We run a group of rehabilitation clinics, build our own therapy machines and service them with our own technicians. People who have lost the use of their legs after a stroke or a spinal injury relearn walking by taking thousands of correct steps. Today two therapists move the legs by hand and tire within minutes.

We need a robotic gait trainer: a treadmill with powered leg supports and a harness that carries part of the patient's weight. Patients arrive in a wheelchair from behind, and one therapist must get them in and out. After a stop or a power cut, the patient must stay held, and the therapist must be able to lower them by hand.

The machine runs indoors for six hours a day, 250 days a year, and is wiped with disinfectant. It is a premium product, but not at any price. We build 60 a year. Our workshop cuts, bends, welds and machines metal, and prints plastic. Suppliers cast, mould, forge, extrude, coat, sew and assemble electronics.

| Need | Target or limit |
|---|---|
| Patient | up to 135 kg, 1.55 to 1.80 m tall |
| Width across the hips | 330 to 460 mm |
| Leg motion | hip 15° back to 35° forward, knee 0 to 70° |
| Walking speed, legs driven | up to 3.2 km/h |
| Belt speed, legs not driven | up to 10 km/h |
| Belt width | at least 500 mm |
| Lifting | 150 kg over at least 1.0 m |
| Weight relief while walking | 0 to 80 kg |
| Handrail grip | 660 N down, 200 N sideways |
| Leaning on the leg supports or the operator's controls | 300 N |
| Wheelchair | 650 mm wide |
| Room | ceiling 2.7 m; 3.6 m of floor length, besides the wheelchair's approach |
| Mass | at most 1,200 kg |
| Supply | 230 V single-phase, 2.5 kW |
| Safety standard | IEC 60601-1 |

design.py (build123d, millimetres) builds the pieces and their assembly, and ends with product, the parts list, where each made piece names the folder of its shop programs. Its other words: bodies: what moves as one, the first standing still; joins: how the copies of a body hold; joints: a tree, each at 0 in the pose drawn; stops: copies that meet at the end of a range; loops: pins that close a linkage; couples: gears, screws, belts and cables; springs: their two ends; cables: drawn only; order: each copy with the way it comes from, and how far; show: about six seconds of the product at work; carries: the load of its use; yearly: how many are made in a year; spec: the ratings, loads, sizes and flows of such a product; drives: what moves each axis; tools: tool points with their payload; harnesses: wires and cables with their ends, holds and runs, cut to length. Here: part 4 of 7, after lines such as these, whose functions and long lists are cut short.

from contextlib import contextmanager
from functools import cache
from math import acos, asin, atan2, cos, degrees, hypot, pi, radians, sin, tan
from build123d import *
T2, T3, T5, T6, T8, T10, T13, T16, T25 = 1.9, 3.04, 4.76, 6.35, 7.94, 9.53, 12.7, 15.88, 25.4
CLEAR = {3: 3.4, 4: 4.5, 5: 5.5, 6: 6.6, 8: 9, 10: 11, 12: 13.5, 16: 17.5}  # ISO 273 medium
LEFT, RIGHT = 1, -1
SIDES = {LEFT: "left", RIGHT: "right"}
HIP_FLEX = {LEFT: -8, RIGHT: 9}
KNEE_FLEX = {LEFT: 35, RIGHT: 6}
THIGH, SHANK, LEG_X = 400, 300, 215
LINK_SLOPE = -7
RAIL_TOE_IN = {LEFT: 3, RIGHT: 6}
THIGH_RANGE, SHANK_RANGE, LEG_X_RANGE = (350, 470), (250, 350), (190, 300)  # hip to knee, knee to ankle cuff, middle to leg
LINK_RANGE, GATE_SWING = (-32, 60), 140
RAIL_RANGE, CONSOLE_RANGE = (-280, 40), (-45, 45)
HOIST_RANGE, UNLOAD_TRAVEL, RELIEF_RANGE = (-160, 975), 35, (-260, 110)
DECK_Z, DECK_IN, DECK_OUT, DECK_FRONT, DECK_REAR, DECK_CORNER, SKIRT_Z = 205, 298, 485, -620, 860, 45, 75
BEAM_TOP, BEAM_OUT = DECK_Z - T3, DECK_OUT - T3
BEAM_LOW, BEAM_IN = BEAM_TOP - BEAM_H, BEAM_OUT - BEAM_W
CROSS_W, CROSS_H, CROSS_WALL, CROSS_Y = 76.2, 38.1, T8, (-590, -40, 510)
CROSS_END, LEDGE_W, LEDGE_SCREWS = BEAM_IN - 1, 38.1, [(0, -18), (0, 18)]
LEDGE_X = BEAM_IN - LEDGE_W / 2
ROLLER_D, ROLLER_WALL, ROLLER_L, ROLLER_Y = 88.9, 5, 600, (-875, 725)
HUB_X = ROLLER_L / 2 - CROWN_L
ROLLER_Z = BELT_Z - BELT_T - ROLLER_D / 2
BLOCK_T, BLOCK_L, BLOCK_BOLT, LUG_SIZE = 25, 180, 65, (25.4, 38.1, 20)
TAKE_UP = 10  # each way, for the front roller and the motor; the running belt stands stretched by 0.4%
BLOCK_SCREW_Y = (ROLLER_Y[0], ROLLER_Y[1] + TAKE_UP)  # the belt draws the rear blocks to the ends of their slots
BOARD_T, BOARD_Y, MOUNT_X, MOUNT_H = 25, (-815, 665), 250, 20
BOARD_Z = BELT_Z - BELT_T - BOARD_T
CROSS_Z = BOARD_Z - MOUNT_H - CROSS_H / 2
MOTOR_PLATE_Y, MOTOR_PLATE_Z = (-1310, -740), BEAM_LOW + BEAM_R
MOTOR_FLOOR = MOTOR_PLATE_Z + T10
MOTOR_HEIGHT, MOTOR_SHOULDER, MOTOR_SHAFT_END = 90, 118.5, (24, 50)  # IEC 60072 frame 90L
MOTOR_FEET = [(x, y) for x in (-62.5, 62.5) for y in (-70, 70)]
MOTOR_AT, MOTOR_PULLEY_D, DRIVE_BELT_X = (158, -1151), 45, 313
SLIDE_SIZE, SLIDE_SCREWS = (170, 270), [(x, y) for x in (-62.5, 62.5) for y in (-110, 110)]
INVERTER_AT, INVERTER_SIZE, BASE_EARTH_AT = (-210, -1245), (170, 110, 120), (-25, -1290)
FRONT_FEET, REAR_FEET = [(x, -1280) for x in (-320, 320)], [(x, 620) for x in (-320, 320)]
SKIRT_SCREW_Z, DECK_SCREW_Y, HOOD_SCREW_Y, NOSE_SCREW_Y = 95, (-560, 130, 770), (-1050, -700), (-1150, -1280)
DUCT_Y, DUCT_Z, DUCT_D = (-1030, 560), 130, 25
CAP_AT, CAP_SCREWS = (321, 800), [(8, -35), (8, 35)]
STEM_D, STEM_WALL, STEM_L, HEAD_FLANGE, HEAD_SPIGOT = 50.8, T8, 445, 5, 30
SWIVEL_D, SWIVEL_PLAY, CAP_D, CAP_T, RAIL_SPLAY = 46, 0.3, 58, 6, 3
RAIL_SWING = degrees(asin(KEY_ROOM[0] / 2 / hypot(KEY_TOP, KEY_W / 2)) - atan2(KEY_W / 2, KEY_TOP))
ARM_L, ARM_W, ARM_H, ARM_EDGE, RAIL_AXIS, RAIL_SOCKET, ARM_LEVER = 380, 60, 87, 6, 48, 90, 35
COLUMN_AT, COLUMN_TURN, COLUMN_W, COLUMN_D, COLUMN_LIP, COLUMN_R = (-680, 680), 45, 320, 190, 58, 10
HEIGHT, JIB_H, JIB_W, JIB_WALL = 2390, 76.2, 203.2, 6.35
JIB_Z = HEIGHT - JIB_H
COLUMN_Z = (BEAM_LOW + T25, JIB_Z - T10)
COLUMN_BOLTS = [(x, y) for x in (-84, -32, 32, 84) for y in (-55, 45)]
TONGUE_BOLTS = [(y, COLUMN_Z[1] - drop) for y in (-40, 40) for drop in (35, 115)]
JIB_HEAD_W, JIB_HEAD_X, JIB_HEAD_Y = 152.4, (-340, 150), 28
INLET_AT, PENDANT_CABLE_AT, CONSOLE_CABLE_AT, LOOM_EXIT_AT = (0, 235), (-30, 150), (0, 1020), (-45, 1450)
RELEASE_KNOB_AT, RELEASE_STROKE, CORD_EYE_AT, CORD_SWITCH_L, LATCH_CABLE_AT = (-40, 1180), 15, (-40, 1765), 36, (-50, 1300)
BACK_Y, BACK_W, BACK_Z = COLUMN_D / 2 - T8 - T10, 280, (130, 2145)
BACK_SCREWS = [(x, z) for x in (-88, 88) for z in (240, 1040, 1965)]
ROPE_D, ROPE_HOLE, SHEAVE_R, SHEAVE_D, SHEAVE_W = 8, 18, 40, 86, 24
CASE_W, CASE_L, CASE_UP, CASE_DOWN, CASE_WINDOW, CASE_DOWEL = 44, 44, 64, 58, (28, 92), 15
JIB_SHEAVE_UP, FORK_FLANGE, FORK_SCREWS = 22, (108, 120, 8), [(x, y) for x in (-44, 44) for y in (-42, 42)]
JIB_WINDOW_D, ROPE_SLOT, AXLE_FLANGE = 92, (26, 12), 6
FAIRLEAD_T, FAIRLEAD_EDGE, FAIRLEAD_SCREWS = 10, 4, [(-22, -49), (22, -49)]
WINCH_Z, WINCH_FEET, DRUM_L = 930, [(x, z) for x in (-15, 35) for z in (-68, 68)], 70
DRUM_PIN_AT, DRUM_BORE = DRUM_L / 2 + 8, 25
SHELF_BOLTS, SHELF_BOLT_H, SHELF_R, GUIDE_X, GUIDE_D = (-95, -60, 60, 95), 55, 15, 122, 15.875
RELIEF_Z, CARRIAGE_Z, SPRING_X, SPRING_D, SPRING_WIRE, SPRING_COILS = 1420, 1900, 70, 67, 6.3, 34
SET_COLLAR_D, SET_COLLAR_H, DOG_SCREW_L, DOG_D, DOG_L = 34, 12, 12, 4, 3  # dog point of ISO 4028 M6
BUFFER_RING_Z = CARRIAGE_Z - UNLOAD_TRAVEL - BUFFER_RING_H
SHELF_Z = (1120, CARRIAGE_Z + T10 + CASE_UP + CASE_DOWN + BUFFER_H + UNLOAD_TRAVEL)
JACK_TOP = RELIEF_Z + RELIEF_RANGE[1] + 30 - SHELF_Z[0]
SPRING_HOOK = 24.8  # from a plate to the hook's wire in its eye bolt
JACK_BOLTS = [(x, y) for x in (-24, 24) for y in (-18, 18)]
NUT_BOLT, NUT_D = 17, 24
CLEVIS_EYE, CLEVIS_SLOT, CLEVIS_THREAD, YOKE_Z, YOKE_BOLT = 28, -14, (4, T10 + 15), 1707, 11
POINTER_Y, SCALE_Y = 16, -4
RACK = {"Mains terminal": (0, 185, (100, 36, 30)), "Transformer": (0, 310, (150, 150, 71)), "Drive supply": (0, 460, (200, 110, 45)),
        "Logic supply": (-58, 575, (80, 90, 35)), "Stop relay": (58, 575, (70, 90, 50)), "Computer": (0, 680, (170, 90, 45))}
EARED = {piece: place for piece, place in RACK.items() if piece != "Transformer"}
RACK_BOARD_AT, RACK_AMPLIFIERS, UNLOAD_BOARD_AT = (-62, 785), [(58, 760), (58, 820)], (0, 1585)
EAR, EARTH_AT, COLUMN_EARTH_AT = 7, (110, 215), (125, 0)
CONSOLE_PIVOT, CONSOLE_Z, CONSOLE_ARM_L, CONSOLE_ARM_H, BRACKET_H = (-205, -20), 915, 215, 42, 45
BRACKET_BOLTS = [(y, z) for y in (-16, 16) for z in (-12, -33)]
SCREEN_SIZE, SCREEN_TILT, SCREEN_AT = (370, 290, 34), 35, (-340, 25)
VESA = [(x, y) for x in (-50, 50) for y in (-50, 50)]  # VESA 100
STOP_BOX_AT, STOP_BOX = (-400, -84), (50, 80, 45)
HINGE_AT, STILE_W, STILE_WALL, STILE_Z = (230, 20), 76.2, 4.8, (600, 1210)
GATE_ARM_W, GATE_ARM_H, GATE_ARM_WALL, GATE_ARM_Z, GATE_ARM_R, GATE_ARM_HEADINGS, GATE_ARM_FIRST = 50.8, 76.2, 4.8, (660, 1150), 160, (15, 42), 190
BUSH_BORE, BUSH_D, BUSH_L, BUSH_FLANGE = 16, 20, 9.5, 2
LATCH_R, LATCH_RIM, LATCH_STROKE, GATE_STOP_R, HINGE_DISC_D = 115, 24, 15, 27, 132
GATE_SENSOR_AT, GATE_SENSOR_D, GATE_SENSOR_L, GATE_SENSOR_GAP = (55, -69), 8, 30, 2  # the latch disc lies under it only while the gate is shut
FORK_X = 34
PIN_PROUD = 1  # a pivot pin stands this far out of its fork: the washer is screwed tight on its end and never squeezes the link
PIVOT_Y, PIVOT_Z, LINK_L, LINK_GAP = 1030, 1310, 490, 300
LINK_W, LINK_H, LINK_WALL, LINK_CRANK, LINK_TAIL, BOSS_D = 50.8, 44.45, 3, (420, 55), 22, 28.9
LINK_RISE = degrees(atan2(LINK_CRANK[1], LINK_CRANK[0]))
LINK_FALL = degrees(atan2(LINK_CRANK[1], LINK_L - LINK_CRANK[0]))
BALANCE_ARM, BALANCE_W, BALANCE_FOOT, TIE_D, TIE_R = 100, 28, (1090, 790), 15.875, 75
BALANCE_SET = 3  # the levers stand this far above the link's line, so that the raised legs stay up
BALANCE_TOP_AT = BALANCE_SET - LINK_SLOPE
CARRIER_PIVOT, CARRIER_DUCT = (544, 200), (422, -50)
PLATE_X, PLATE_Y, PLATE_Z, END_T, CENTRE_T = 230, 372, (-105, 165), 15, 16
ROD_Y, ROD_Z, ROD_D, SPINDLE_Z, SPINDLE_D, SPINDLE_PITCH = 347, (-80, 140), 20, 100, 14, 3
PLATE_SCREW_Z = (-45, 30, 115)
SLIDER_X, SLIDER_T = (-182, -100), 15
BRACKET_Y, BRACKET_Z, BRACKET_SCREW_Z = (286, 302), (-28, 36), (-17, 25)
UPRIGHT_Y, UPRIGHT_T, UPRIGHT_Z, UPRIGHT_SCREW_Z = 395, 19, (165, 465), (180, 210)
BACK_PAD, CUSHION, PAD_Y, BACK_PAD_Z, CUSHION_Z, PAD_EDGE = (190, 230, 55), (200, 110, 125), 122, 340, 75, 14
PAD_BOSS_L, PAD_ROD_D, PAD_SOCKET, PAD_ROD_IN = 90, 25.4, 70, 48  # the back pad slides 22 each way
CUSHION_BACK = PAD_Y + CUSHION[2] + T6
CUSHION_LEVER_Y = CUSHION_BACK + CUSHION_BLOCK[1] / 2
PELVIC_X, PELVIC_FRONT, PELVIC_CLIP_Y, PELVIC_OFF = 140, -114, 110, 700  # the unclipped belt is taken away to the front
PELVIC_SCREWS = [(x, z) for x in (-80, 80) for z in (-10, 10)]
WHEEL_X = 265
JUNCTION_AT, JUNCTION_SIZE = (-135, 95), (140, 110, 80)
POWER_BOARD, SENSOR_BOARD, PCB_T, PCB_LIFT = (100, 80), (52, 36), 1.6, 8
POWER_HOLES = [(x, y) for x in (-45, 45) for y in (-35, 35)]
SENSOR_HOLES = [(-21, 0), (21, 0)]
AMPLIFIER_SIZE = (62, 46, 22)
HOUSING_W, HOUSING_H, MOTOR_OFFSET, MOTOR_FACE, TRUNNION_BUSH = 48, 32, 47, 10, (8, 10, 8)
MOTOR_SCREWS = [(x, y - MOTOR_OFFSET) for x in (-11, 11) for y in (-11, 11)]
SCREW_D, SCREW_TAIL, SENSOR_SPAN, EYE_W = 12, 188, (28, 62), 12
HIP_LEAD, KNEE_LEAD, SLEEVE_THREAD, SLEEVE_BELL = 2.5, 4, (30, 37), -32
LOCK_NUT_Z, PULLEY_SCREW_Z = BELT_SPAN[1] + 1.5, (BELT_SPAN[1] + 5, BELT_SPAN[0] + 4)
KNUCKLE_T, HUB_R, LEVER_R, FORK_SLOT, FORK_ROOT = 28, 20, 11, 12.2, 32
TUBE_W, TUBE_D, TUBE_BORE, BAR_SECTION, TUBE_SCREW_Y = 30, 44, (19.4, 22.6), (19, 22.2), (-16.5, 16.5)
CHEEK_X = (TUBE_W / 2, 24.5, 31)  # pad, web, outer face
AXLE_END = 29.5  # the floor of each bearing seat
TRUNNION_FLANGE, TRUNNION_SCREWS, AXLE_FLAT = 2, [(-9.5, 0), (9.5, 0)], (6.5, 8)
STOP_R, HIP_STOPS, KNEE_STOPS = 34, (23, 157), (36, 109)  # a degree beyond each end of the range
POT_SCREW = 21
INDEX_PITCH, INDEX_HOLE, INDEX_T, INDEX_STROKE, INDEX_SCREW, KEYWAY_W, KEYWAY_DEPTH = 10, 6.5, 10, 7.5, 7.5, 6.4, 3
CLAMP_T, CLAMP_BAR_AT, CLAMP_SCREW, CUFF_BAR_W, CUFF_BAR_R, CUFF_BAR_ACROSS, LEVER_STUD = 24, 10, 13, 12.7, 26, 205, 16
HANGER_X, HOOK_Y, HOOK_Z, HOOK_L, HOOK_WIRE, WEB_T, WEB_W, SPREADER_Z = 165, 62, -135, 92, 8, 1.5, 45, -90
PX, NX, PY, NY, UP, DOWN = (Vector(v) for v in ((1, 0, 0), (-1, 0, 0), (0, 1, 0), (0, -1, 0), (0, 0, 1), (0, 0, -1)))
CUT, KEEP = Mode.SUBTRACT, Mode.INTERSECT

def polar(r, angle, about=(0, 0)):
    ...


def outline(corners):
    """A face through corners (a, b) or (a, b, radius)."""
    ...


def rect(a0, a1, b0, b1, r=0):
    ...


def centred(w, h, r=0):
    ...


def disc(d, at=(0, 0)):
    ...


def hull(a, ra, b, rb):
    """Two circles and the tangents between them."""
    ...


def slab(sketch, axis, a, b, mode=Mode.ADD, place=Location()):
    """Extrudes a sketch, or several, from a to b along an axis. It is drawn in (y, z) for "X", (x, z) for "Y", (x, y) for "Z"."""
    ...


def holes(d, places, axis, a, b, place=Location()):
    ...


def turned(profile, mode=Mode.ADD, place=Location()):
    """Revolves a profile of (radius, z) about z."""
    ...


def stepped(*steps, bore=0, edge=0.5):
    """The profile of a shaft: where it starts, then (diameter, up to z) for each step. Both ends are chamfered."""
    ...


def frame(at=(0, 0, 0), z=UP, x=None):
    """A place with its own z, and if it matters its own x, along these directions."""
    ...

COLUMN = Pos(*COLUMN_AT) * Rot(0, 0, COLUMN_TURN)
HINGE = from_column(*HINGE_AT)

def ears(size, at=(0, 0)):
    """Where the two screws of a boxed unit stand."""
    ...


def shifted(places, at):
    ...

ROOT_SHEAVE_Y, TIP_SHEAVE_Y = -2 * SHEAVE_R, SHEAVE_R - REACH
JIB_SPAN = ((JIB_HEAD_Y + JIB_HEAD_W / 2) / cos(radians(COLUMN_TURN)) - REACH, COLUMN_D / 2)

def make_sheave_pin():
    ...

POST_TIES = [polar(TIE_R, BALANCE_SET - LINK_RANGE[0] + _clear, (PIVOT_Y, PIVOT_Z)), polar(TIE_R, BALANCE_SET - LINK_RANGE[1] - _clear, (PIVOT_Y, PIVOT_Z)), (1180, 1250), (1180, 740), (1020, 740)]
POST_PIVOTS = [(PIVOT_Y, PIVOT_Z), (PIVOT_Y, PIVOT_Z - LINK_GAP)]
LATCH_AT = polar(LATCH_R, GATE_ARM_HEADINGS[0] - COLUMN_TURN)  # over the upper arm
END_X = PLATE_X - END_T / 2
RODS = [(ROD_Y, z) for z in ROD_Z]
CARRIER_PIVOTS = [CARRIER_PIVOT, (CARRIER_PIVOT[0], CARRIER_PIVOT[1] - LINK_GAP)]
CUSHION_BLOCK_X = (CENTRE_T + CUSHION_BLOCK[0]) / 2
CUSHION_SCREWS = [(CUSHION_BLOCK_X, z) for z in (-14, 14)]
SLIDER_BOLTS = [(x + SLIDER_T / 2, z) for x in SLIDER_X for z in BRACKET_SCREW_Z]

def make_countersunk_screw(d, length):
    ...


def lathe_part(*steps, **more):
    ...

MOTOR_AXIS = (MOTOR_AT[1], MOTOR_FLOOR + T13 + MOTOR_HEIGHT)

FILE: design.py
def make_width_spindle():
    inner = PLATE_X - END_T - 0.1
    with BuildPart() as spindle:
        turned(stepped(-WHEEL_X - 22, (10, -inner), (SPINDLE_D, inner), (10, WHEEL_X + 22)))
        slab([rect(4 * s, 6 * s, s * (WHEEL_X + 1), s * (WHEEL_X + 11)) for s in SIDES], "Y", -5, 5, CUT)
    return spindle.part


def flange_nut():
    with BuildPart() as nut:
        turned(stepped(-15, (NUT_D, 0), (42, 6), bore=SPINDLE_D + 0.1))
        holes(CLEAR[4], [(s * NUT_BOLT, 0) for s in SIDES], "Z", 0, 6)
    return nut.part


make_width_nut = make_jack_nut = flange_nut


def make_screw_jack():
    with BuildPart() as jack:
        slab(centred(64, 52, 5), "Z", -62, 0)
        slab(disc(52, (0, -34)), "X", 30, 108)
        holes(SPINDLE_D + 0.1, [(0, 0)], "Z", -50, 0)
        holes(6, JACK_BOLTS, "Z", -14, 0)
    return jack.part


def make_jack_spindle():
    return lathe_part(-49, (SPINDLE_D, JACK_TOP))


def make_winch():
    with BuildPart() as winch:
        slab(rect(-26, 46, -55, 55, 12), "Y", -50, BACK_Y)
        slab(rect(-26, 46, -80, 80, 6), "Y", BACK_Y - 12, BACK_Y)
        turned(stepped(40, (80, 122), (66, 142), edge=3), place=frame(z=PX))
        holes(DRUM_BORE + 0.1, [(0, 0)], "X", -26, 30)
        holes(CLEAR[8], WINCH_FEET, "Y", 0, BACK_Y)
    return winch.part


def make_winch_shaft():
    with BuildPart() as shaft:
        turned(stepped(-2 * SHEAVE_R - DRUM_L / 2, (DRUM_BORE - 0.02, 29)))
        holes(8.02, [(0, DRUM_PIN_AT - 2 * SHEAVE_R)], "Y", -DRUM_BORE, DRUM_BORE)
    return shaft.part


def make_load_cell():
    """A measuring pin: the root sheave's axle, in double shear."""
    return make_sheave_pin()


def gas_eye(z):
    slab(disc(22, (0, z)), "X", -EYE_W / 2, EYE_W / 2)
    holes(10.1, [(0, z)], "X", -EYE_W, EYE_W)


def make_balance_cylinder():
    with BuildPart() as cylinder:
        turned(stepped(8, (10, 25), (40, 330), edge=2))
        gas_eye(0)
        holes(10.1, [(0, 0)], "Z", 60, 330)
    return cylinder.part


def make_balance_rod():
    with BuildPart() as rod:
        slab(disc(10), "Z", -330, -8)
        gas_eye(0)
    return rod.part


def make_post_cylinder():
    with BuildPart() as cylinder:
        turned(stepped(-10, (8, 0), (28, 420)))
        holes(10.1, [(0, 0)], "Z", 50, 420)
    return cylinder.part


def make_release_screw():
    with BuildPart() as screw:
        add(make_countersunk_screw(6, 20))
        holes(3.1, [(0, 0)], "Z", -20, 0)
    return screw.part


def make_release_button():
    """Its rod stands on the gas spring's valve pin; about the top of the hollow screw."""
    return lathe_part(10 - HEAD_FLANGE - HEAD_SPIGOT - ARM_H - SWIVEL_PLAY - CAP_T + 0.1, (3, -21.5), (4.6, -20), (3, 2.5), (24, 6), edge=0.8)


def make_post_rod():
    return lathe_part(-375, (10, 0), (8, 10))


def boxed(size):
    """A bought unit in a case, with a screw ear at each end."""
    w, h, d = size
    with BuildPart() as unit:
        slab(centred(w, h, 3), "Z", 0, d)
        slab(centred(w + 2 * EAR + 10, 14, 3), "Z", 0, 2)
        holes(CLEAR[4], ears(size), "Z", 0, 2)
    return unit.part


def make_mains_terminal():
    return boxed(RACK["Mains terminal"][2])


def make_transformer():
    d, _, h = RACK["Transformer"][2]
    return lathe_part(0, (d, h), bore=CLEAR[8], edge=10)


def make_drive_supply():
    return boxed(RACK["Drive supply"][2])


def make_logic_supply():
    return boxed(RACK["Logic supply"][2])


def make_stop_relay():
    return boxed(RACK["Stop relay"][2])


def make_computer():
    return boxed(RACK["Computer"][2])


def make_amplifier():
    return boxed(AMPLIFIER_SIZE)


def make_inverter():
    return boxed(INVERTER_SIZE)


def make_stop_box():
    """The therapist carries it, or hands it to the patient; at rest it hangs by the eye at its origin."""
    w, h, d = STOP_BOX
    with BuildPart() as box:
        slab(rect(-w / 2, w / 2, -h - 10, -10, 8), "Z", 0, d)
        slab(hull((0, 0), 8, (0, -14), 8), "Z", 0, 3)
        holes(CLEAR[4], [(0, 0)], "Z", 0, 3)
    return box.part


def make_stop_button():
    return lathe_part(0, (20, 10), (32, 22), edge=3)


def make_mains_inlet():
    with BuildPart() as inlet:
        slab(centred(33, 61, 3), "Z", -45, 0)
        slab(centred(42, 92, 5), "Z", 0, 3)
        slab(rect(-12, 12, -26, 6, 2), "Z", -16, 3, CUT)
        slab(rect(-10, 10, 12, 26, 1), "Z", 3, 7)
        holes(CLEAR[4], [(0, -40), (0, 40)], "Z", 0, 3)
    return inlet.part

def make_touch_screen():
    w, h, d = SCREEN_SIZE
    with BuildPart() as screen:
        slab(centred(w, h, 14), "Z", 0, d)
        fillet(screen.faces().sort_by(Axis.Z)[0].edges(), 10)
        slab(centred(w - 24, h - 24, 3), "Z", d - 2, d, CUT)
        holes(4, VESA, "Z", 0, 10)
    return screen.part


def make_screen_glass():
    w, h, d = SCREEN_SIZE
    with BuildPart() as glass:
        slab(centred(w - 24, h - 24, 3), "Z", d - 2, d)
    return glass.part


def make_keyboard():
    with BuildPart() as keyboard:
        slab(centred(290, 130, 8), "Z", 0, 12)
        with Locations((0, 0, 12)), GridLocations(22, 22, 12, 5):
            Box(18, 18, 5)
    return keyboard.part


def make_pendant():
    """Hangs by the eye at its origin."""
    with BuildPart() as pendant:
        slab(outline([(-32, -10, 14), (-26, -165, 20), (26, -165, 20), (32, -10, 14)]), "Z", 0, 22)
        fillet(pendant.faces().sort_by(Axis.Z)[-1].edges(), 6)
        slab(hull((0, 0), 8, (0, -14), 8), "Z", 0, 3)
        slab([disc(14, (x, y)) for x in (-11, 11) for y in (-40, -65, -90)], "Z", 22, 23.5)
        holes(CLEAR[4], [(0, 0)], "Z", 0, 3)
    return pendant.part


# ---------------------------------------------------------------- laying out
# Rated loads: 1470 N on the rope; 660 N down and 200 N sideways on a handrail's grip; 300 N on console, gate and cuffs.
# Each thread without a lock nut on the legs, the drives, the gate and the rope's path is set with thread-locker
PLACES, BODIES, ORDER = {}, {"frame": []}, [[]]
JOINS, JOINTS, STOPS, LOOPS, COUPLES, DRIVES = [], [], [], [], [], []


def plain(vector):
    return [round(v, 5) for v in vector]


class Bench:
    """A body and a frame to work in. What is put through it is entered among the copies, the bodies and the steps of assembly."""

    def __init__(self, body, place=Location()):
        self.body, self.place = body, place

    def on(self, body=None, place=Location()):
        return Bench(body or self.body, self.place * place)

    def at(self, x=0, y=0, z=0):
        return plain((self.place * Pos(x, y, z)).position)

    def way(self, direction):
        return plain((self.place * Pos(direction)).position - self.place.position)

    def copy(self, piece, place=Location()):
        PLACES.setdefault(piece, []).append(self.place * place)
        name = f"{piece}-{len(PLACES[piece])}"
        BODIES.setdefault(self.body, []).append(name)
        return name

    def step(self, names, way, **more):
        ORDER[-1].append({"put": names, **({"from": self.way(way), "travel": 150} if ORDER[-1] and not {"in_place", "path"} & set(more) else {}), **more})

    def put(self, piece, place=Location(), way=None, join=(), **more):
        """Puts a copy, or one at each of several places. It comes along its own z unless a way is given. join: the kind, then the copies that it is joined to."""
        if isinstance(place, list):
            return [self.put(piece, one, way, join, **more) for one in place]
        name = self.copy(piece, place)
        (self if way else self.on(place=place)).step([name], way or UP, **more)
        JOINS.extend([name, other, join[0]] for other in join[1:])
        return name

    def screws(self, piece, points, out, **more):
        names = [self.copy(piece, frame(point, out)) for point in points]
        length = piece.rpartition("x")[2]
        self.step(names, out, **(more or {"travel": int(length) + 10 if length.isdigit() else 20}))
        return names

    def unit(self, parts, way, **more):
        """The parts of one bought unit, each (piece, body, place), in one step."""
        names = [self.on(body).copy(piece, place) for piece, body, place in parts]
        self.step(names, way, **more)
        return names

    def bearing(self, number, place, housing, shaft_body, way):
        outer, inner = self.unit([(f"Outer ring {number}", None, place), (f"Inner ring {number}", shaft_body, place)], way)
        JOINS.append([outer, housing, "press"])
        return inner

    @contextmanager
    def group(self, name, way, **more):
        """What is put within is built aside, and then comes from that way."""
        ORDER.append([])
        yield
        steps = ORDER.pop()
        first = not any("put" in step for step in ORDER[-1])
        ORDER[-1].append({"group": name, "steps": steps})
        ORDER[-1].append({"put": ["@" + name]}) if first else self.step(["@" + name], way, **more)

    def joint(self, name, kind, moves, at, axis, span=None, **more):
        JOINTS.append({"name": name, "type": kind, "on": self.body, "moves": moves, "at": self.at(*at), "axis": self.way(axis), **({"range": list(span)} if span else {}), **more})


def stops(joint, span, low, high=None):
    STOPS.extend({"joint": joint, "at": end, "between": list(pair)} for end, pair in zip(span, (low, high or low)))


def about(span, value):
    return span[0] - value, span[1] - value


def boxed_unit(bench, piece, size, place):
    name = bench.put(piece, place)
    bench.on(place=place).screws("Cap screw M4x8", [(x, y, 2) for x, y in ears(size)], UP)
    return name


def board(bench, piece, screws, place, **more):
    here = bench.on(place=place)
    here.screws("Board pillar", [(x, y, 0) for x, y in screws], UP)
    name = here.put(piece, Pos(0, 0, PCB_LIFT), **more)
    here.screws("Cap screw M3x6", [(x, y, PCB_LIFT + PCB_T) for x, y in screws], UP)
    return name


def plunger(bench, name, place, kind="Plunger", stroke=INDEX_STROKE):
    """A sprung index pin, pulled by hand before its joint can move."""
    here = bench.on(place=place)
    parts = here.unit([(f"{kind} body", None, Location()), (f"{kind} pin", name, Location())], UP)
    here.joint(name, "slide", name, (0, 0, 0), UP, (0, stroke), holds_by=parts)
    stops(name, (0, stroke), parts)
    return parts[1]


def linear_drive(parent, name, kind, trunnion, eye, across, target, fork, moves):
    """A motor turns a ball nut through a toothed belt; the screw pushes through a force sensor on a pin in the fork. trunnion and eye: (y, z)."""
    line = Vector(0, *trunnion) - Vector(0, *eye)
    case = parent.on(f"{name} drive", frame((0, *trunnion), line, across))
    nut, rotor = case.on(f"{name} nut"), case.on(f"{name} rotor", Pos(0, -MOTOR_OFFSET))
    screw, top = case.on(f"{name} screw", Pos(0, 0, -line.length)), HOUSING_H / 2
    with case.group(f"{name} drive", None, path=[case.way(move) for move in moves]):
        housing = case.put("Drive housing")
        case.put("Trunnion bush", [frame((s * HOUSING_W / 2, 0, 0), PX * s) for s in SIDES], join=("press", housing))
        with nut.group(f"{name} sleeve", DOWN):  # the bell stands on the anvil for the first bearing, whose outer ring a tube then presses into the housing
            sleeve = nut.put("Nut sleeve")
            first = case.bearing("7904", frame((0, 0, 9 - top), DOWN), housing, nut.body, UP)
        second = case.bearing("7904", frame((0, 0, top - 9), UP), housing, nut.body, UP)  # pressed by both rings at once, the bell on the anvil again
        JOINS.extend([inner, sleeve, "press"] for inner in (first, second))
        motor = case.unit([(piece, body, Pos(0, -MOTOR_OFFSET, MOTOR_FACE)) for piece, body in (("Drive motor", None), ("Drive rotor", rotor.body))], DOWN)
        case.screws("Button screw M3x10", [(x, y, top) for x, y in MOTOR_SCREWS], UP)
        large = nut.put("Nut pulley")
        nut.put("Bearing nut", Pos(0, 0, LOCK_NUT_Z))
        nut.screws("Set screw M4x6", [(0, 16, PULLEY_SCREW_Z[1])], PY)
        small = rotor.put("Motor pulley")
        rotor.screws("Set screw M3x4", [(0, -6.5, PULLEY_SCREW_Z[0])], NY)
        loop = case.put("Toothed belt", in_place="wound")
        balls = case.unit([(f"{kind} ball nut", nut.body, Location()), (f"{kind} ball screw", screw.body, Pos(0, 0, -line.length))], DOWN)
        sensor = screw.put("Force sensor", way=DOWN)
        screw.screws("Thin nut M8", [(0, 0, SENSOR_SPAN[0])], DOWN)
        screw.put("Rod end", way=DOWN)
    for s in SIDES:
        seat = parent.on(place=frame((s * CHEEK_X[2], *trunnion), PX * s))
        seat.put("Trunnion", travel=20)
        seat.screws("Button screw M4x8", [(x, y, TRUNNION_FLANGE) for x, y in TRUNNION_SCREWS], UP)
    parent.on(target).put("Dowel 8x28", frame((-KNUCKLE_T / 2, *eye), PX), join=("press", fork), travel=30)
    parent.joint(f"{name} rock", "hinge", case.body, (0, *trunnion), PX)
    case.joint(f"{name} stroke", "slide", screw.body, (0, 0, 0), UP)
    case.joint(f"{name} nut", "hinge", nut.body, (0, 0, 0), UP)
    case.joint(f"{name} rotor", "hinge", rotor.body, (0, -MOTOR_OFFSET, 0), UP)
    LOOPS.append({"between": [screw.body, target], "at": screw.at(), "axis": parent.way(PX)})
    COUPLES.append({"follows": f"{name} nut", "drive": f"{name} stroke", "ratio": -360 / (HIP_LEAD if kind == "Hip" else KNEE_LEAD), "between": balls, "unit": True})
    COUPLES.append({"follows": f"{name} rotor", "drive": f"{name} nut", "between": [small, large], "belt": loop})
    return {"motor": motor, "sensor": sensor, "case": case, "screw": screw, "housing": housing}


# ---------------------------------------------------------------- 1: base and treadmill
ground = Bench("frame")
column = ground.on(place=COLUMN)
foot_plate = ground.put("Foot plate", Pos(0, 0, BEAM_LOW))
beams = [ground.put(f"{SIDES[s].title()} beam", Pos(s * (BEAM_IN + BEAM_OUT) / 2, 0, (BEAM_LOW + BEAM_TOP) / 2), join=("weld", foot_plate)) for s in SIDES]  # MIG fillets
motor_plate = ground.put("Motor plate", Pos(0, 0, MOTOR_PLATE_Z), join=("weld", *beams))
# Where the jack screws press on the front roller's blocks and on the motor slide; all three lie open when the hood is off
JACK_TIPS = [Vector(s * (BEAM_IN - LUG_SIZE[0] / 2), ROLLER_Y[0] + BLOCK_L / 2, ROLLER_Z) for s in SIDES] + [Vector(MOTOR_AT[0], MOTOR_AT[1] + SLIDE_SIZE[1] / 2, MOTOR_FLOOR + LUG_SIZE[0] / 2)]
LUG_BACK = PY * (TAKE_UP + LUG_SIZE[2])
for s, beam, tip in zip(SIDES, beams, JACK_TIPS):
    ground.put("Cross ledge", [Pos(s * LEDGE_X, y, CROSS_Z - (CROSS_H + T25) / 2) for y in CROSS_Y], join=("weld", beam))
    ground.put("Tension lug", Pos(tip + LUG_BACK), join=("weld", beam))
ground.put("Tension lug", Pos(JACK_TIPS[2] + LUG_BACK) * Rot(0, 90, 0), UP, ("weld", motor_plate))
ground.put("Duct grommet", [frame((-BEAM_IN, DUCT_Y[0], DUCT_Z), PX), frame((-BEAM_OUT, DUCT_Y[1], DUCT_Z), NX)])
ground.screws("Thin nut M16", [(*at, MOTOR_PLATE_Z) for at in FRONT_FEET] + [(*at, BEAM_LOW - T25) for at in REAR_FEET + [COLUMN_AT]], DOWN)
ground.put("Levelling foot", [Pos(*at) for at in FRONT_FEET + REAR_FEET + [COLUMN_AT]], DOWN)


def roller(name, y):
    fixed = ground.on(place=Pos(0, y, ROLLER_Z))
    turning, driven = fixed.on(name), name == "front roller"
    with fixed.group(name, UP):
        shell = turning.put("Roller tube", frame(z=PX))
        hubs = [turning.put("Drive hub" if driven and s == LEFT else "Roller hub", frame((s * HUB_X, 0, 0), PX * s), join=("weld", shell)) for s in SIDES]
        left, right = (frame((s * (BEAM_IN - BLOCK_T), 0, 0), PX * s) for s in SIDES)
        with fixed.group(f"{name} left block", PX):
            block = fixed.put("Bearing block", frame((BEAM_IN, 0, 0), NX))
            located = fixed.bearing("6204", left, block, name, NX)
        _, floating = fixed.unit([("Outer ring 6204", None, right), ("Inner ring 6204", name, right)], NX)
        fixed.put("Floating block", frame((-BEAM_IN, 0, 0), PX), NX)
        JOINS.extend([inner, hub, "press"] for inner, hub in zip((located, floating), hubs))
    fixed.joint("treadmill" if driven else name, "hinge", name, (0, 0, 0), NX)


with ground.group("running gear", UP):  # both endless belts are slipped on from the side before it is lowered between the beams
    ground.put("Running board", Pos(0, 0, BOARD_Z))
    for k, y in enumerate(CROSS_Y, 1):
        with ground.group(f"cross member {k}", DOWN):
            ground.put("Cross member", Pos(0, y, CROSS_Z))
            ground.screws("Rubber mount", [(s * MOUNT_X, y, BOARD_Z - MOUNT_H) for s in SIDES], UP)
        ground.screws("Countersunk screw M8x35", [(s * MOUNT_X, y, BOARD_Z + BOARD_T - 0.1) for s in SIDES], UP)
    roller("front roller", ROLLER_Y[0])
    roller("rear roller", ROLLER_Y[1])
    ground.put("Running belt", Pos(0, 0, ROLLER_Z), in_place="wound")
    ground.put("Ribbed belt", Pos(DRIVE_BELT_X, 0), in_place="wound")
for s in SIDES:
    ground.screws("Cap screw M8x55", [(*at, CROSS_Z + CROSS_H / 2) for y in CROSS_Y for at in shifted(LEDGE_SCREWS, (s * LEDGE_X, y))], UP)
    for y, inward in zip(BLOCK_SCREW_Y, SIDES):
        ground.screws("Cap screw M10x35", [(s * (BEAM_IN - BLOCK_T), y - inward * BLOCK_BOLT, ROLLER_Z)], NX * s)
        ground.screws("Cap screw M10x35", [(s * (BEAM_IN - BLOCK_T), y + inward * BLOCK_BOLT, ROLLER_Z)], NX * s, path=[[-s * 37, 0, 0], [0, inward * 90, 0], [s * 22, 0, 0], [0, 0, 150]])
belt_rotor = ground.on("belt rotor", frame((DRIVE_BELT_X, *MOTOR_AXIS), PX))
with ground.group("belt motor", UP):
    ground.put("Motor slide", Pos(*MOTOR_AT, MOTOR_FLOOR))
    belt_motor = ground.unit([("Belt motor", None, Pos(*MOTOR_AT, MOTOR_FLOOR + T13)), ("Belt motor shaft", "belt rotor", frame((MOTOR_AT[0], *MOTOR_AXIS), PX))], UP)
    ground.screws("Cap screw M8x20", [(x, y, MOTOR_FLOOR + T13 + 10) for x, y in shifted(MOTOR_FEET, MOTOR_AT)], UP)
    belt_rotor.put("Ribbed pulley")
    belt_rotor.screws("Set screw M6x10", [(0, MOTOR_SHAFT_END[0] / 2 + 10, -17)], PY)
ground.screws("Cap screw M8x25", [(x, y, MOTOR_FLOOR + T13) for x, y in shifted(SLIDE_SCREWS, MOTOR_AT)], UP)
ground.screws("Cap screw M10x45", [tip + PY * 45 for tip in JACK_TIPS], PY, travel=35)
inverter = ground.on(place=Pos(*INVERTER_AT, MOTOR_FLOOR))
boxed_unit(inverter, "Inverter", INVERTER_SIZE, Location())
ground.joint("belt rotor", "hinge", "belt rotor", (0, *MOTOR_AXIS), NX)
COUPLES.append({"follows": "rear roller", "drive": "treadmill", "between": ["Roller tube-2", "Roller tube-1"], "belt": "Running belt-1"})
COUPLES.append({"follows": "belt rotor", "drive": "treadmill", "between": ["Ribbed pulley-1", "Drive hub-1"], "belt": "Ribbed belt-1"})
DRIVES.append({"joint": "treadmill", "by": belt_motor, "rated": 20, "peak": 40, "speed": 3480})  # 10.2 N m through 2 : 1; 10 km/h at 1150 rpm
for s in SIDES:
    with ground.group(f"{SIDES[s]} deck", UP):
        sheet = ground.put(f"{SIDES[s].title()} deck", Pos(0, 0, DECK_Z))
        ground.put("Deck end", frame((s * DECK_OUT, DECK_REAR, (DECK_Z + SKIRT_Z) / 2), UP * s, PX * s), PY, ("weld", sheet))
    ground.screws("Button screw M6x12", [(s * DECK_OUT, y, SKIRT_SCREW_Z) for y in DECK_SCREW_Y], PX * s)
    guard = ground.on(place=frame((s * CAP_AT[0], CAP_AT[1], DECK_Z), UP, PX * s))
    guard.put("Roller guard")
    guard.screws("Button screw M3x10", [(x, y, 7) for x, y in CAP_SCREWS], UP)

# ---------------------------------------------------------------- 2: column, weight support and jib
hinge = column.on(place=Pos(*HINGE_AT))
LUG_Z = (STILE_Z[0] - T13 - BUSH_FLANGE, STILE_Z[1] + T13 + BUSH_FLANGE + 1)
SIDE_WALL = -COLUMN_W / 2
with column.group("column", UP):
    column.put("Column flange", Pos(0, 0, BEAM_LOW))
    column.put("Column", join=("weld", "Column flange-1"))
    lugs = [hinge.put(piece, Pos(0, 0, z), PX, ("weld", "Column-1")) for piece, z in (("Hinge lug", LUG_Z[0] - T16), ("Latch lug", LUG_Z[1]))]
    ledge = column.put("Wing ledge", Pos(0, -COLUMN_D / 2, DECK_Z - T3), NY, ("weld", "Column-1"))
    column.put("Wing", Pos(0, 0, DECK_Z), join=("weld", ledge))
    for lug, z, way in zip(lugs, LUG_Z, (UP, DOWN)):
        hinge.put("Flanged bush", frame((0, 0, z), way), join=("press", lug))
    desk_pivot = column.on(place=Pos(*CONSOLE_PIVOT, CONSOLE_Z))
    desk_pivot.put("Console bracket", way=NX)
    column.screws("Cap screw M8x20", [(SIDE_WALL + T8, y, z) for y, z in shifted(BRACKET_BOLTS, (CONSOLE_PIVOT[1], CONSOLE_Z))], PX)
    desk_pivot.put("Console pin", join=("press", "Console bracket-1"))
    column.put("Relief scale", Pos(SIDE_WALL, SCALE_Y), NX, ("glue", "Column-1"))
column.screws("Cap screw M16x45", [(x, y, COLUMN_Z[0]) for x, y in COLUMN_BOLTS], UP)


def sheave_wheel(bench, name, way):
    with bench.group(f"{name} wheel", way):
        wheel = bench.on(name)
        sheave = wheel.put("Sheave", frame(z=PX))
        for x in (-9, 0):
            wheel.bearing("6200", frame((x, 0, 0), PX), sheave, bench.body, PX)
        bench.put("Sheave spacer", [frame((s * 9, 0, 0), PX * s) for s in SIDES])
    bench.joint(name, "hinge", name, (0, 0, 0), PX)


def sheave_block(bench, name, place):
    """A sheave in its case, which is held by an M10 thread along its own z."""
    here, half = bench.on(place=place), CASE_W / 2
    with here.group(name, DOWN):
        case = here.put("Sheave case")
        here.put("Dowel 5x16", Pos(0, CASE_DOWEL, CASE_UP - 10), join=("press", case))
        sheave_wheel(here, name, PY)
        here.screws("Cap screw M10x60", [(half, 0, 0)], PX)
        here.screws("Lock nut M10", [(-half, 0, 0)], NX)
    return case


def jib_sheave(name, y, axle):
    here, under = column.on(place=Pos(0, y, JIB_SHEAVE_Z)), -JIB_SHEAVE_UP - FORK_FLANGE[2]
    with here.group(name, DOWN):
        here.put("Sheave fork")
        sheave_wheel(here, name, UP)
        seat = here.on(place=frame((-CASE_W / 2, 0, 0), NX))
        seat.put(axle)
        seat.screws("Button screw M4x12", [(a, b, AXLE_FLANGE) for a, b in TRUNNION_SCREWS], UP)
    here.screws("Button screw M8x16", [(a, b, under) for a, b in FORK_SCREWS], DOWN)
    return here.on(place=Pos(0, 0, under))


def stop_collars(z, screw="Set screw M6x10", off_rod=10):
    collars = column.put("Stop collar", [Pos(s * GUIDE_X, 0, z) for s in SIDES], travel=SHELF_Z[1] - z + 5)
    column.screws(screw, [(s * GUIDE_X, -GUIDE_D / 2 - off_rod, z + SET_COLLAR_H / 2) for s in SIDES], NY)
    return collars[0]


def buffer_rings(z):
    """They stand on collars whose screws reach into the guide rods."""
    stop_collars(z - SET_COLLAR_H, "Dog point screw", DOG_SCREW_L - DOG_L)
    rings = [column.put("Buffer ring", Pos(s * GUIDE_X, 0, z), join=("press", rod), travel=SHELF_Z[1] - z + 5) for s, rod in zip(SIDES, guides)]
    return rings[0]


def racked(x, z):
    return frame((x, BACK_Y, z), NY)


relief, carriage = column.on("relief plate", Pos(0, 0, RELIEF_Z)), column.on("carriage", Pos(0, 0, CARRIAGE_Z))
drum = column.on("winch drum", frame((-2 * SHEAVE_R, 0, WINCH_Z), PX))
MOVING_SHEAVE_Z, FIXED_SHEAVE_Z, JIB_SHEAVE_Z = CARRIAGE_Z + T10 + CASE_UP, SHELF_Z[1] + T8 + CASE_UP, JIB_Z + JIB_SHEAVE_UP
with column.group("weight support", UP, travel=2200):
    column.put("Back plate", Pos(0, BACK_Y))
    column.put("Shelf", Pos(0, 0, SHELF_Z[0]), NY)
    column.screws("Cap screw M8x16", [(x, BACK_Y - T8, SHELF_Z[0] + SHELF_BOLT_H) for x in SHELF_BOLTS], NY)
    jack = column.unit([(piece, body, Pos(0, 0, SHELF_Z[0] - T8)) for piece, body in (("Screw jack", None), ("Jack spindle", "jack spindle"))], DOWN)
    column.screws("Cap screw M6x20", [(x, y, SHELF_Z[0]) for x, y in JACK_BOLTS], UP)
    guides = column.put("Guide rod", [Pos(s * GUIDE_X, 0, SHELF_Z[0]) for s in SIDES])
    column.screws("Cap screw M8x20", [(s * GUIDE_X, 0, SHELF_Z[0] - T8) for s in SIDES], DOWN)
    for bench, joint, piece, z, span in ((relief, "relief", "Relief plate", RELIEF_Z, RELIEF_RANGE), (carriage, "unloading", "Carriage plate", CARRIAGE_Z, (-UNLOAD_TRAVEL, UNLOAD_TRAVEL))):
        below = stop_collars(z + span[0] - SET_COLLAR_H) if bench is relief else buffer_rings(BUFFER_RING_Z)
        with bench.group(bench.body, UP, travel=SHELF_Z[1] - z + 50):
            plate = bench.put(piece)
            bushes = bench.put("Flanged bush", [Pos(s * GUIDE_X, 0, T10) for s in SIDES], join=("press", plate))
            if bench is relief:
                bench.screws("Eye bolt", [(s * SPRING_X, 0, T10) for s in SIDES], UP)
                bench.put("Jack nut", Pos(0, 0, T10))
                bench.screws("Cap screw M4x16", [(s * NUT_BOLT, 0, T10 + 6) for s in SIDES], UP)
            else:
                bench.screws("Eye bolt", [(s * SPRING_X, 0, 0) for s in SIDES], DOWN)
                bench.put("Clevis", way=DOWN)
                sheave_block(bench, "moving sheave", frame((0, 0, T10 + CASE_UP), DOWN))
                buffer, = bench.screws("Rubber buffer", [(0, 0, T10 + CASE_UP + CASE_DOWN)], UP)
        above = (bushes[0], stop_collars(z + span[1] + T10 + BUSH_FLANGE)) if bench is relief else (buffer, "Shelf-2")
        column.joint(joint, "slide", bench.body, (0, 0, z), UP, span)
        stops(joint, span, (plate, below), above)
    unload_board = board(column, "Sensor board", SENSOR_HOLES, racked(*UNLOAD_BOARD_AT))
    column.put("Drive yoke", Pos(0, 0, YOKE_Z), NY)
    column.screws("Cap screw M8x20", [(s * YOKE_BOLT, BACK_Y - 12, YOKE_Z) for s in SIDES], NY)
    unloader = linear_drive(column, "unloading", "Knee", (0, YOKE_Z), (0, CARRIAGE_Z - CLEVIS_EYE), NX, "carriage", "Clevis-1", [NY * 150])
    springs = column.put("Relief spring", [frame((s * SPRING_X, 0, RELIEF_Z + T10 + SPRING_HOOK), UP, PY) for s in SIDES], NY)
    with column.group("top shelf", UP):
        column.put("Shelf", frame((0, 0, SHELF_Z[1]), DOWN, NX))
        sheave_block(column, "fixed sheave", frame((-SHEAVE_R, SHEAVE_R, FIXED_SHEAVE_Z), DOWN, PY))
        column.screws("Cap screw M10x25", [(-SHEAVE_R, SHEAVE_R, SHELF_Z[1])], DOWN)
    column.screws("Cap screw M8x16", [(x, BACK_Y - T8, SHELF_Z[1] - SHELF_BOLT_H) for x in SHELF_BOLTS], NY)
    column.screws("Cap screw M8x20", [(s * GUIDE_X, 0, SHELF_Z[1] + T8) for s in SIDES], UP)
    with column.group("winch", NY):
        winch = column.unit([("Winch", None, Pos(0, 0, WINCH_Z)), ("Winch shaft", drum.body, frame((0, 0, WINCH_Z), PX))], NY)
        drum.put("Winch drum", way=DOWN)
        drum.put("Dowel 8x40", frame((0, 20, DRUM_PIN_AT), NY), join=("press", "Winch drum-1"))
    column.screws("Cap screw M8x20", [(x, BACK_Y - 12, WINCH_Z + z) for x, z in WINCH_FEET], NY)
    toroid = column.on(place=racked(*RACK["Transformer"][:2]))
    toroid.put("Transformer")
    toroid.screws("Cap screw M8x80", [(0, 0, RACK["Transformer"][2][2])], UP)
    for piece, (x, z, size) in EARED.items():
        boxed_unit(column, piece, size, racked(x, z))
    rack_amplifiers = [boxed_unit(column, "Amplifier", AMPLIFIER_SIZE, racked(*at)) for at in RACK_AMPLIFIERS]
    rack_board = board(column, "Power board", POWER_HOLES, racked(*RACK_BOARD_AT))
column.screws("Cap screw M6x16", [(x, BACK_Y, z) for x, z in BACK_SCREWS], NY)
relief.put("Dowel 5x36", frame((SIDE_WALL + 34, POINTER_Y, T10 / 2), NX), join=("press", "Relief plate-1"), travel=45)  # the pointer on the relief scale
column.joint("jack spindle", "hinge", "jack spindle", (0, 0, SHELF_Z[0]), UP)
COUPLES.append({"follows": "jack spindle", "drive": "relief", "ratio": -360 / SPINDLE_PITCH, "between": [jack[1], "Jack nut-1"], "unit": True})
DRIVES.append({"joint": "relief", "by": jack, "rated": 2000, "peak": 3000, "speed": 10, "brake": True})
DRIVES.append({"joint": "unloading", "by": unloader["motor"], "rated": 500, "peak": 1500, "speed": 250})  # homed with a slack rope, when the springs hold it on its buffer rings
inlet = column.on(place=frame((SIDE_WALL, *INLET_AT), NX, NY))
inlet.put("Mains inlet")
inlet.screws("Cap screw M4x10", [(0, s * 40, 3) for s in SIDES], UP)
column.put("Wall grommet", [frame((SIDE_WALL, *CONSOLE_CABLE_AT), NX), frame((SIDE_WALL, *PENDANT_CABLE_AT), NX), frame((-SIDE_WALL, *LOOM_EXIT_AT), PX), frame((-SIDE_WALL, *LATCH_CABLE_AT), PX)])
release = column.on(place=frame((SIDE_WALL, *RELEASE_KNOB_AT), NX))
release_parts = release.unit([("Release bush", None, Location()), ("Release knob", "release knob", Location())], UP)
release.joint("brake release", "slide", "release knob", (0, 0, 0), UP, (0, RELEASE_STROKE), holds_by=release_parts)
stops("brake release", (0, RELEASE_STROKE), release_parts)
cord_switch = column.on(place=frame((SIDE_WALL, *CORD_EYE_AT), NX, UP))
cord_switch.unit([("Cord switch", None, Location()), ("Cord toggle", None, Location())], UP)

FAIRLEAD_Z = JIB_Z - FORK_FLANGE[2]
jib, jib_head = column.on(place=Pos(0, 0, JIB_Z + JIB_H / 2)), ground.on(place=Pos(0, 0, JIB_Z + JIB_H / 2))
with column.group("jib", UP):
    column.put("Jib plate", Pos(0, 0, COLUMN_Z[1]))
    column.put("Jib tongue", [Pos(s * (COLUMN_W / 2 - T8 - T13 / 2), 0, COLUMN_Z[1]) for s in SIDES], DOWN, ("weld", "Jib plate-1"))
    jib.put("Jib beam", join=("weld", "Jib plate-1"))
    jib_head.put("Jib head", Pos(0, JIB_HEAD_Y), NY, ("weld", "Jib beam-1"))
    jib.put("Beam cap", frame((0, JIB_SPAN[1], 0), PY), join=("weld", "Jib beam-1"))
    caps = jib_head.put("Head cap", [frame((x, JIB_HEAD_Y, 0), way) for x, way in zip(JIB_HEAD_X, (NX, PX))], join=("weld", "Jib head-1"))
    jib_head.put("Front stay", join=("weld", "Jib beam-1", caps[0]))
    jib_head.put("Rear stay", join=("weld", "Jib beam-1", "Jib head-1"))
    jib_sheave("root sheave", ROOT_SHEAVE_Y, "Load cell")
    fairlead = jib_sheave("tip sheave", TIP_SHEAVE_Y, "Sheave pin")
    fairlead.put("Fairlead", way=DOWN)
    fairlead.screws("Button screw M5x16", [(x, y, -FAIRLEAD_T) for x, y in FAIRLEAD_SCREWS], DOWN)
for s in SIDES:
    column.screws("Button screw M10x20", [(s * COLUMN_W / 2, y, z) for y, z in TONGUE_BOLTS], PX * s)

# ---------------------------------------------------------------- 3: gate, parallelogram and pelvis frame
RAILS_OUT = {f"{SIDES[s]} rail swing": RAIL_SPLAY + RAIL_TOE_IN[s] + RAIL_SWING for s in SIDES}
UNCLIPPED = {"pelvic belt": PELVIC_OFF}
LEGS_FOLDED = {f"{SIDES[s]} {joint}": angle - pose[s] for s in SIDES for joint, angle, pose in (("hip", -15, HIP_FLEX), ("knee", 80, KNEE_FLEX))}
LIFT = about(LINK_RANGE, LINK_SLOPE)
gate, stile = ground.on("gate"), hinge.on("gate")
with column.group("gate", PX):
    gate.put("Gate stile", Pos(*HINGE) * Rot(0, 0, GATE_ARM_HEADINGS[0]))
    discs = [stile.put(piece, Pos(0, 0, z), way, ("weld", "Gate stile-1")) for piece, z, way in (("Hinge disc", STILE_Z[0] - T13, DOWN), ("Latch disc", STILE_Z[1], UP))]
    arms = gate.put("Gate arm", [Pos(*HINGE, z) for z in GATE_ARM_Z], PX, ("weld", "Gate stile-1"))
    post_plates = [gate.put("Post plate", Pos(s * (FORK_X + T10 / 2), 0), PX, ("weld", *arms[:2 * (s == RIGHT)])) for s in (RIGHT, LEFT)]
    ties = gate.put("Post tie", [Pos(0, *at) for at in POST_TIES], PX, ("weld", *post_plates))
    latch_bush = stile.put("Latch bush", Pos(*LATCH_AT, STILE_Z[1] + T13), join=("press", discs[1]))
stile.put("Hinge bolt", [frame((0, 0, STILE_Z[0] - T13), DOWN), frame((0, 0, STILE_Z[1] + T13), UP)])
gate_stop = hinge.put("Dowel 12x30", Pos(-GATE_STOP_R, 0, LUG_Z[1] + T16 - 30), join=("press", lugs[1]))
latch = plunger(hinge, "gate latch", Pos(*LATCH_AT, LUG_Z[1] + T16), "Latch", LATCH_STROKE)
gate_sensor = hinge.on(place=Pos(*GATE_SENSOR_AT, STILE_Z[1] + T13 + GATE_SENSOR_GAP))
gate_sensor.put("Gate sensor", travel=GATE_SENSOR_L)
hinge.screws("Thin nut M8x1", [(*GATE_SENSOR_AT, LUG_Z[1] + T16)], UP, travel=GATE_SENSOR_L)
hinge.joint("gate", "hinge", "gate", (0, 0, STILE_Z[0]), UP, (0, GATE_SWING), holds_by=[latch, latch_bush],
            after={"gate latch": LATCH_STROKE, **RAILS_OUT, **UNCLIPPED, **LEGS_FOLDED, "lift": LIFT[1], **{f"{side} rail height": RAIL_RANGE[0] for side in SIDES.values()}})
stops("gate", (0, GATE_SWING), (discs[1], gate_stop))


def pivot_pin(bench, y, z):
    bench.put("Pivot pin", frame((FORK_X + T10, y, z), PX))
    bench.put("Wave washer", frame((-FORK_X - T10, y, z), NX))
    bench.put("Pin washer", frame((-FORK_X - T10 - PIN_PROUD, y, z), NX))
    bench.screws("Button screw M8x16", [(-FORK_X - T10 - PIN_PROUD - 2, y, z)], NX)


CHORD = Vector(0, -cos(radians(LINK_SLOPE)), sin(radians(LINK_SLOPE)))
LINKS = {}
for name, (y, z) in zip(("upper link", "lower link"), POST_PIVOTS):
    link = LINKS[name] = ground.on(name, frame((0, y, z), CHORD.cross(PX), CHORD))
    with ground.group(name, NY):
        beam = link.put("Link beam", Rot(0, -LINK_RISE, 0))
        nose = link.put("Link nose", Pos(LINK_L, 0) * Rot(0, 0, 180) * Rot(0, -LINK_FALL, 0), PX, ("weld", beam))
        bosses = [link.put("Link boss", frame((x, 0, 0), PY), join=("weld", part)) for x, part in ((0, beam), (LINK_L, nose))]
        if name == "upper link":
            levers = [link.put("Balance lever", frame((0, s * (LINK_W + T5) / 2, 0), UP, PY) * Rot(BALANCE_SET, 0, 0), PY * s, ("weld", beam)) for s in SIDES]
        for x, boss in zip((0, LINK_L), bosses):
            link.put("Flanged bush", [frame((x, s * (FORK_X - BUSH_FLANGE - 0.2), 0), PY * s) for s in SIDES], join=("press", boss))
    pivot_pin(gate, y, z)
BALANCE_TOP = polar(BALANCE_ARM, BALANCE_TOP_AT, POST_PIVOTS[0])
BALANCE_WAY = (Vector(0, *BALANCE_TOP) - Vector(0, *BALANCE_FOOT)).normalized()
balance = ground.unit([(piece, piece.lower(), frame((0, *at), BALANCE_WAY)) for piece, at in (("Balance cylinder", BALANCE_FOOT), ("Balance rod", BALANCE_TOP))], DOWN)
for bench, piece, at, length, seats in ((gate, "Anchor spacer", BALANCE_FOOT, 90, post_plates), (ground.on("upper link"), "Lever spacer", BALANCE_TOP, 60, levers)):
    bench.put(piece, [frame((s * (EYE_W / 2 + 0.1), *at), PX * s) for s in SIDES], PY)
    bench.put(f"Dowel 10x{length}", frame((-length / 2, *at), PX), join=("press", *seats))
gate.joint("lift", "hinge", "upper link", (0, *POST_PIVOTS[0]), NX, LIFT, holds_by=balance, after={**RAILS_OUT, **UNCLIPPED, **LEGS_FOLDED})  # the gas spring, trimmed to 2050 N, balances 40 kg
stops("lift", LIFT, (levers[0], ties[0]), (levers[0], ties[1]))
gate.joint("lower link", "hinge", "lower link", (0, *POST_PIVOTS[1]), NX)
gate.joint("balance rock", "hinge", "balance cylinder", (0, *BALANCE_FOOT), PX)
ground.on("balance cylinder").joint("balance stroke", "slide", "balance rod", (0, *BALANCE_FOOT), BALANCE_WAY)
LOOPS.append({"between": ["balance rod", "upper link"], "at": [0, *BALANCE_TOP], "axis": [1, 0, 0]})

pelvis = ground.on("pelvis", Pos(Vector(0, *POST_PIVOTS[0]) + CHORD * LINK_L - Vector(0, *CARRIER_PIVOT)))
pelvis.on("upper link").joint("pelvis level", "hinge", "pelvis", (0, *CARRIER_PIVOT), PX)
LOOPS.append({"between": ["lower link", "pelvis"], "at": pelvis.at(0, *CARRIER_PIVOTS[1]), "axis": [1, 0, 0]})
HIPS = {s: pelvis.on(f"{SIDES[s]} hip carrier", Pos(s * LEG_X, 0)) for s in SIDES}
spindle = pelvis.on("width spindle", Pos(0, ROD_Y, SPINDLE_Z))
junction = pelvis.on(place=frame((JUNCTION_AT[0], PLATE_Y + T10, JUNCTION_AT[1]), PY))
WIDTH = [shift * 360 / SPINDLE_PITCH for shift in about(LEG_X_RANGE, LEG_X)]

with pelvis.group("pelvis frame", NY):
    pelvis.put("Pelvis plate", Pos(0, PLATE_Y))
    pelvis.put("Carrier plate", [Pos(s * (FORK_X + T10 / 2), 0) for s in SIDES], PY)
    pelvis.screws("Button screw M5x20", [(s * (FORK_X + T10 / 2), PLATE_Y, z) for s in SIDES for z in PLATE_SCREW_Z], NY)
    pelvis.put("Centre plate", way=NY)
    pelvis.screws("Button screw M5x20", [(0, PLATE_Y + T10, z) for z in PLATE_SCREW_Z], PY)
    pelvis.put("Guide shaft", [frame((0, *at), PX) for at in RODS], travel=250)
    spindle.put("Width spindle", frame(z=PX), travel=300)
    for s, hip in HIPS.items():
        with hip.group(f"{SIDES[s]} slider", PX * s, travel=260):
            hip.put("Hip bracket", Pos(0, 0, sum(BRACKET_Z) * (s == RIGHT)) * frame(z=UP * s, x=PX * s))
            sliders = hip.put("Slider plate", [Pos(s * (x + SLIDER_T / 2), 0) for x in SLIDER_X], PY)
            hip.screws("Cap screw M6x20", [(s * x, BRACKET_Y[0] + 7, z) for x, z in SLIDER_BOLTS], NY)
            for x, plate, way in zip(SLIDER_X, sliders, (NX, PX)):
                hip.put("Slide bush", [frame((s * x, *at), PX * s) for at in RODS], way * s, ("press", plate))
            hip.put("Slider tube", frame((s * (SLIDER_X[0] + SLIDER_T), *RODS[1]), PX * s), UP)
            seat = hip.on(place=frame((s * (SLIDER_X[0] + SLIDER_T), ROD_Y, SPINDLE_Z), PX * s, UP))
            nut = seat.put("Width nut", path=[[s * 20, 0, 0], [0, 60, 0]])
            seat.screws("Cap screw M4x16", [(k * NUT_BOLT, 0, 6) for k in SIDES], UP)
        end = pelvis.put("End plate", Pos(s * END_X, 0), PX * s)
        pelvis.put("Spindle bush", frame((s * (PLATE_X - END_T), ROD_Y, SPINDLE_Z), PX * s), join=("press", end))
        pelvis.screws("Button screw M5x20", [(s * END_X, PLATE_Y + T10, z) for z in PLATE_SCREW_Z], PY)
        pelvis.screws("Set screw M6x10", [(s * END_X, ROD_Y, ROD_Z[1] + ROD_D / 2 + 10)], UP)
        pelvis.screws("Ball knob", [(s * END_X, ROD_Y, PLATE_Z[0])], DOWN)
        wheel = spindle.on(place=frame((s * WHEEL_X, 0, 0), PX * s, DOWN))
        wheel.put("Handwheel")
        wheel.screws("Set screw M6x10", [(0, 14, 6)], PY)
        pelvis.joint(f"{SIDES[s]} hip shift", "slide", hip.body, (0, *RODS[1]), PX * s)
        COUPLES.append({"follows": f"{SIDES[s]} hip shift", "drive": "hip width", "ratio": SPINDLE_PITCH / 360, "between": [nut, "Width spindle-1"], "unit": True})
    pelvis.put("Upright", Pos(0, UPRIGHT_Y))
    for s in SIDES:
        pelvis.screws("Button screw M6x20", [(s * (FORK_X + T10), UPRIGHT_Y + UPRIGHT_T / 2, z) for z in UPRIGHT_SCREW_Z], PX * s)
    back = pelvis.on(place=frame((0, UPRIGHT_Y, BACK_PAD_Z), NY))
    back.put("Pad boss")
    back.put("Long lever", frame((0, 0, 2 * LEVER_STUD - UPRIGHT_T), DOWN))
    back.put("Pad rod", Pos(0, 0, PAD_BOSS_L - PAD_ROD_IN))
    back.put("Clamp lever", frame((-PAD_ROD_D / 2, 0, PAD_BOSS_L - PAD_ROD_IN / 4), NX, UP))
    seat = pelvis.on(place=frame((0, PAD_Y + BACK_PAD[2], BACK_PAD_Z), NY))
    plate = seat.put("Back pad plate")
    seat.screws("Countersunk screw M6x20", [(0, 0, -0.1)], UP)
    seat.put("Back pad", join=("glue", plate))
    seat = pelvis.on(place=frame((0, PAD_Y + CUSHION[2], CUSHION_Z), NY))
    with pelvis.group("cushion", NY):
        plate = seat.put("Cushion plate")
        pelvis.put("Cushion block", Pos(CUSHION_BLOCK_X, CUSHION_BACK, CUSHION_Z), PY)
        seat.screws("Countersunk screw M6x20", [(x, y, -0.1) for x, y in CUSHION_SCREWS], UP)
        seat.put("Cushion", join=("glue", plate))
        flanks = [pelvis.on(place=Pos(0, 0, CUSHION_Z) * Rot(0, 90 - 90 * s, 0)) for s in SIDES]
        tabs = [flank.put("Pelvic tab", way=PY) for flank in flanks]
        seat.screws("Button screw M5x8", [(x, y, -T6 - WEB_T) for x, y in PELVIC_SCREWS], DOWN)
        clasps = [flank.unit([(piece, body, Pos(PELVIC_X, PELVIC_CLIP_Y)) for piece, body in (("Clasp socket", None), ("Clasp tongue", "pelvic belt"))], NY) for flank in flanks]
        JOINS.extend([socket, tab, "sew"] for (socket, _), tab in zip(clasps, tabs))
        pelvis.on("pelvic belt").put("Pelvic belt", Pos(0, 0, CUSHION_Z), NY, ("sew", *(tongue for _, tongue in clasps)))
    pelvis.put("Long lever", frame((2 * LEVER_STUD - CENTRE_T / 2, CUSHION_LEVER_Y, CUSHION_Z), NX, UP), travel=40)
    pelvis_board = board(junction, "Power board", POWER_HOLES, Location())
for y, z in CARRIER_PIVOTS:
    pivot_pin(pelvis, y, z)
pelvis.joint("pelvic belt", "slide", "pelvic belt", (PELVIC_X, PELVIC_CLIP_Y, CUSHION_Z), NY, (0, PELVIC_OFF), holds_by=clasps[0], comes_out=True)
stops("pelvic belt", [0], clasps[0])
pelvis.joint("hip width", "hinge", spindle.body, (0, ROD_Y, SPINDLE_Z), PX, WIDTH, after={**RAILS_OUT, **UNCLIPPED})
stops("hip width", WIDTH, (sliders[0], "Centre plate-1"), (sliders[1], end))


# ---------------------------------------------------------------- 4: legs
def fork_cheek(bench, name, piece, side, shaft_body, axle):
    with bench.group(f"{name} {SIDES[side]} cheek", PX * side):
        plate = bench.put(f"{SIDES[side].title()} {piece}")
        JOINS.append([bench.bearing("4202", frame((side * AXLE_END, 0, 0), NX * side), plate, shaft_body, NX * side), axle, "press"])
    return plate


def joint_axle(bench, side):
    axle = bench.put("Joint axle", frame(z=PX * side, x=DOWN * side))
    bench.screws("Set screw M6x10", [(0, 16.5, 0)], PY)
    bench.put("Shim", [frame((s * KNUCKLE_T / 2, 0, 0), PX * s) for s in SIDES])
    return axle


def stop_pins_and_sensor(bench, side, angles, cheeks, shaft_body, axle):
    bench.put("Dowel 8x60", [frame((-30, *polar(STOP_R, a)), PX) for a in angles], join=("press", *cheeks))
    seat = bench.on(place=frame((side * CHEEK_X[2], 0, 0), PX * side))
    case, shaft = seat.unit([("Potentiometer", None, Location()), ("Potentiometer shaft", shaft_body, Location())], UP)
    JOINS.append([shaft, axle, "glue"])  # low-strength retaining compound
    seat.screws("Cap screw M3x6", [(s * POT_SCREW, 0, 2) for s in SIDES], UP)
    return case


def index_lock(bench, name, side, z):
    """The pin that sets a telescope's length, and the knob that runs in its keyway and takes up the play."""
    knob = bench.put("Wing knob", frame((0, BAR_SECTION[1] / 2 - KEYWAY_DEPTH, z), PY))
    seat = bench.on(place=frame((side * TUBE_W / 2, 0, z), PX * side, PY * side))
    seat.put("Index block")
    seat.screws("Button screw M5x20", [(x, INDEX_SCREW, INDEX_T) for x in TUBE_SCREW_Y], UP)
    return knob, plunger(seat, name, Pos(0, 0, INDEX_T))


def bar_clamp(bench, side, z):
    seat = bench.on(place=frame((side * TUBE_W / 2, 0, z), PX * side, PY * side))
    seat.put("Bar clamp")
    seat.screws("Cap screw M5x25", [(x, CLAMP_SCREW, 16) for x in TUBE_SCREW_Y], UP)
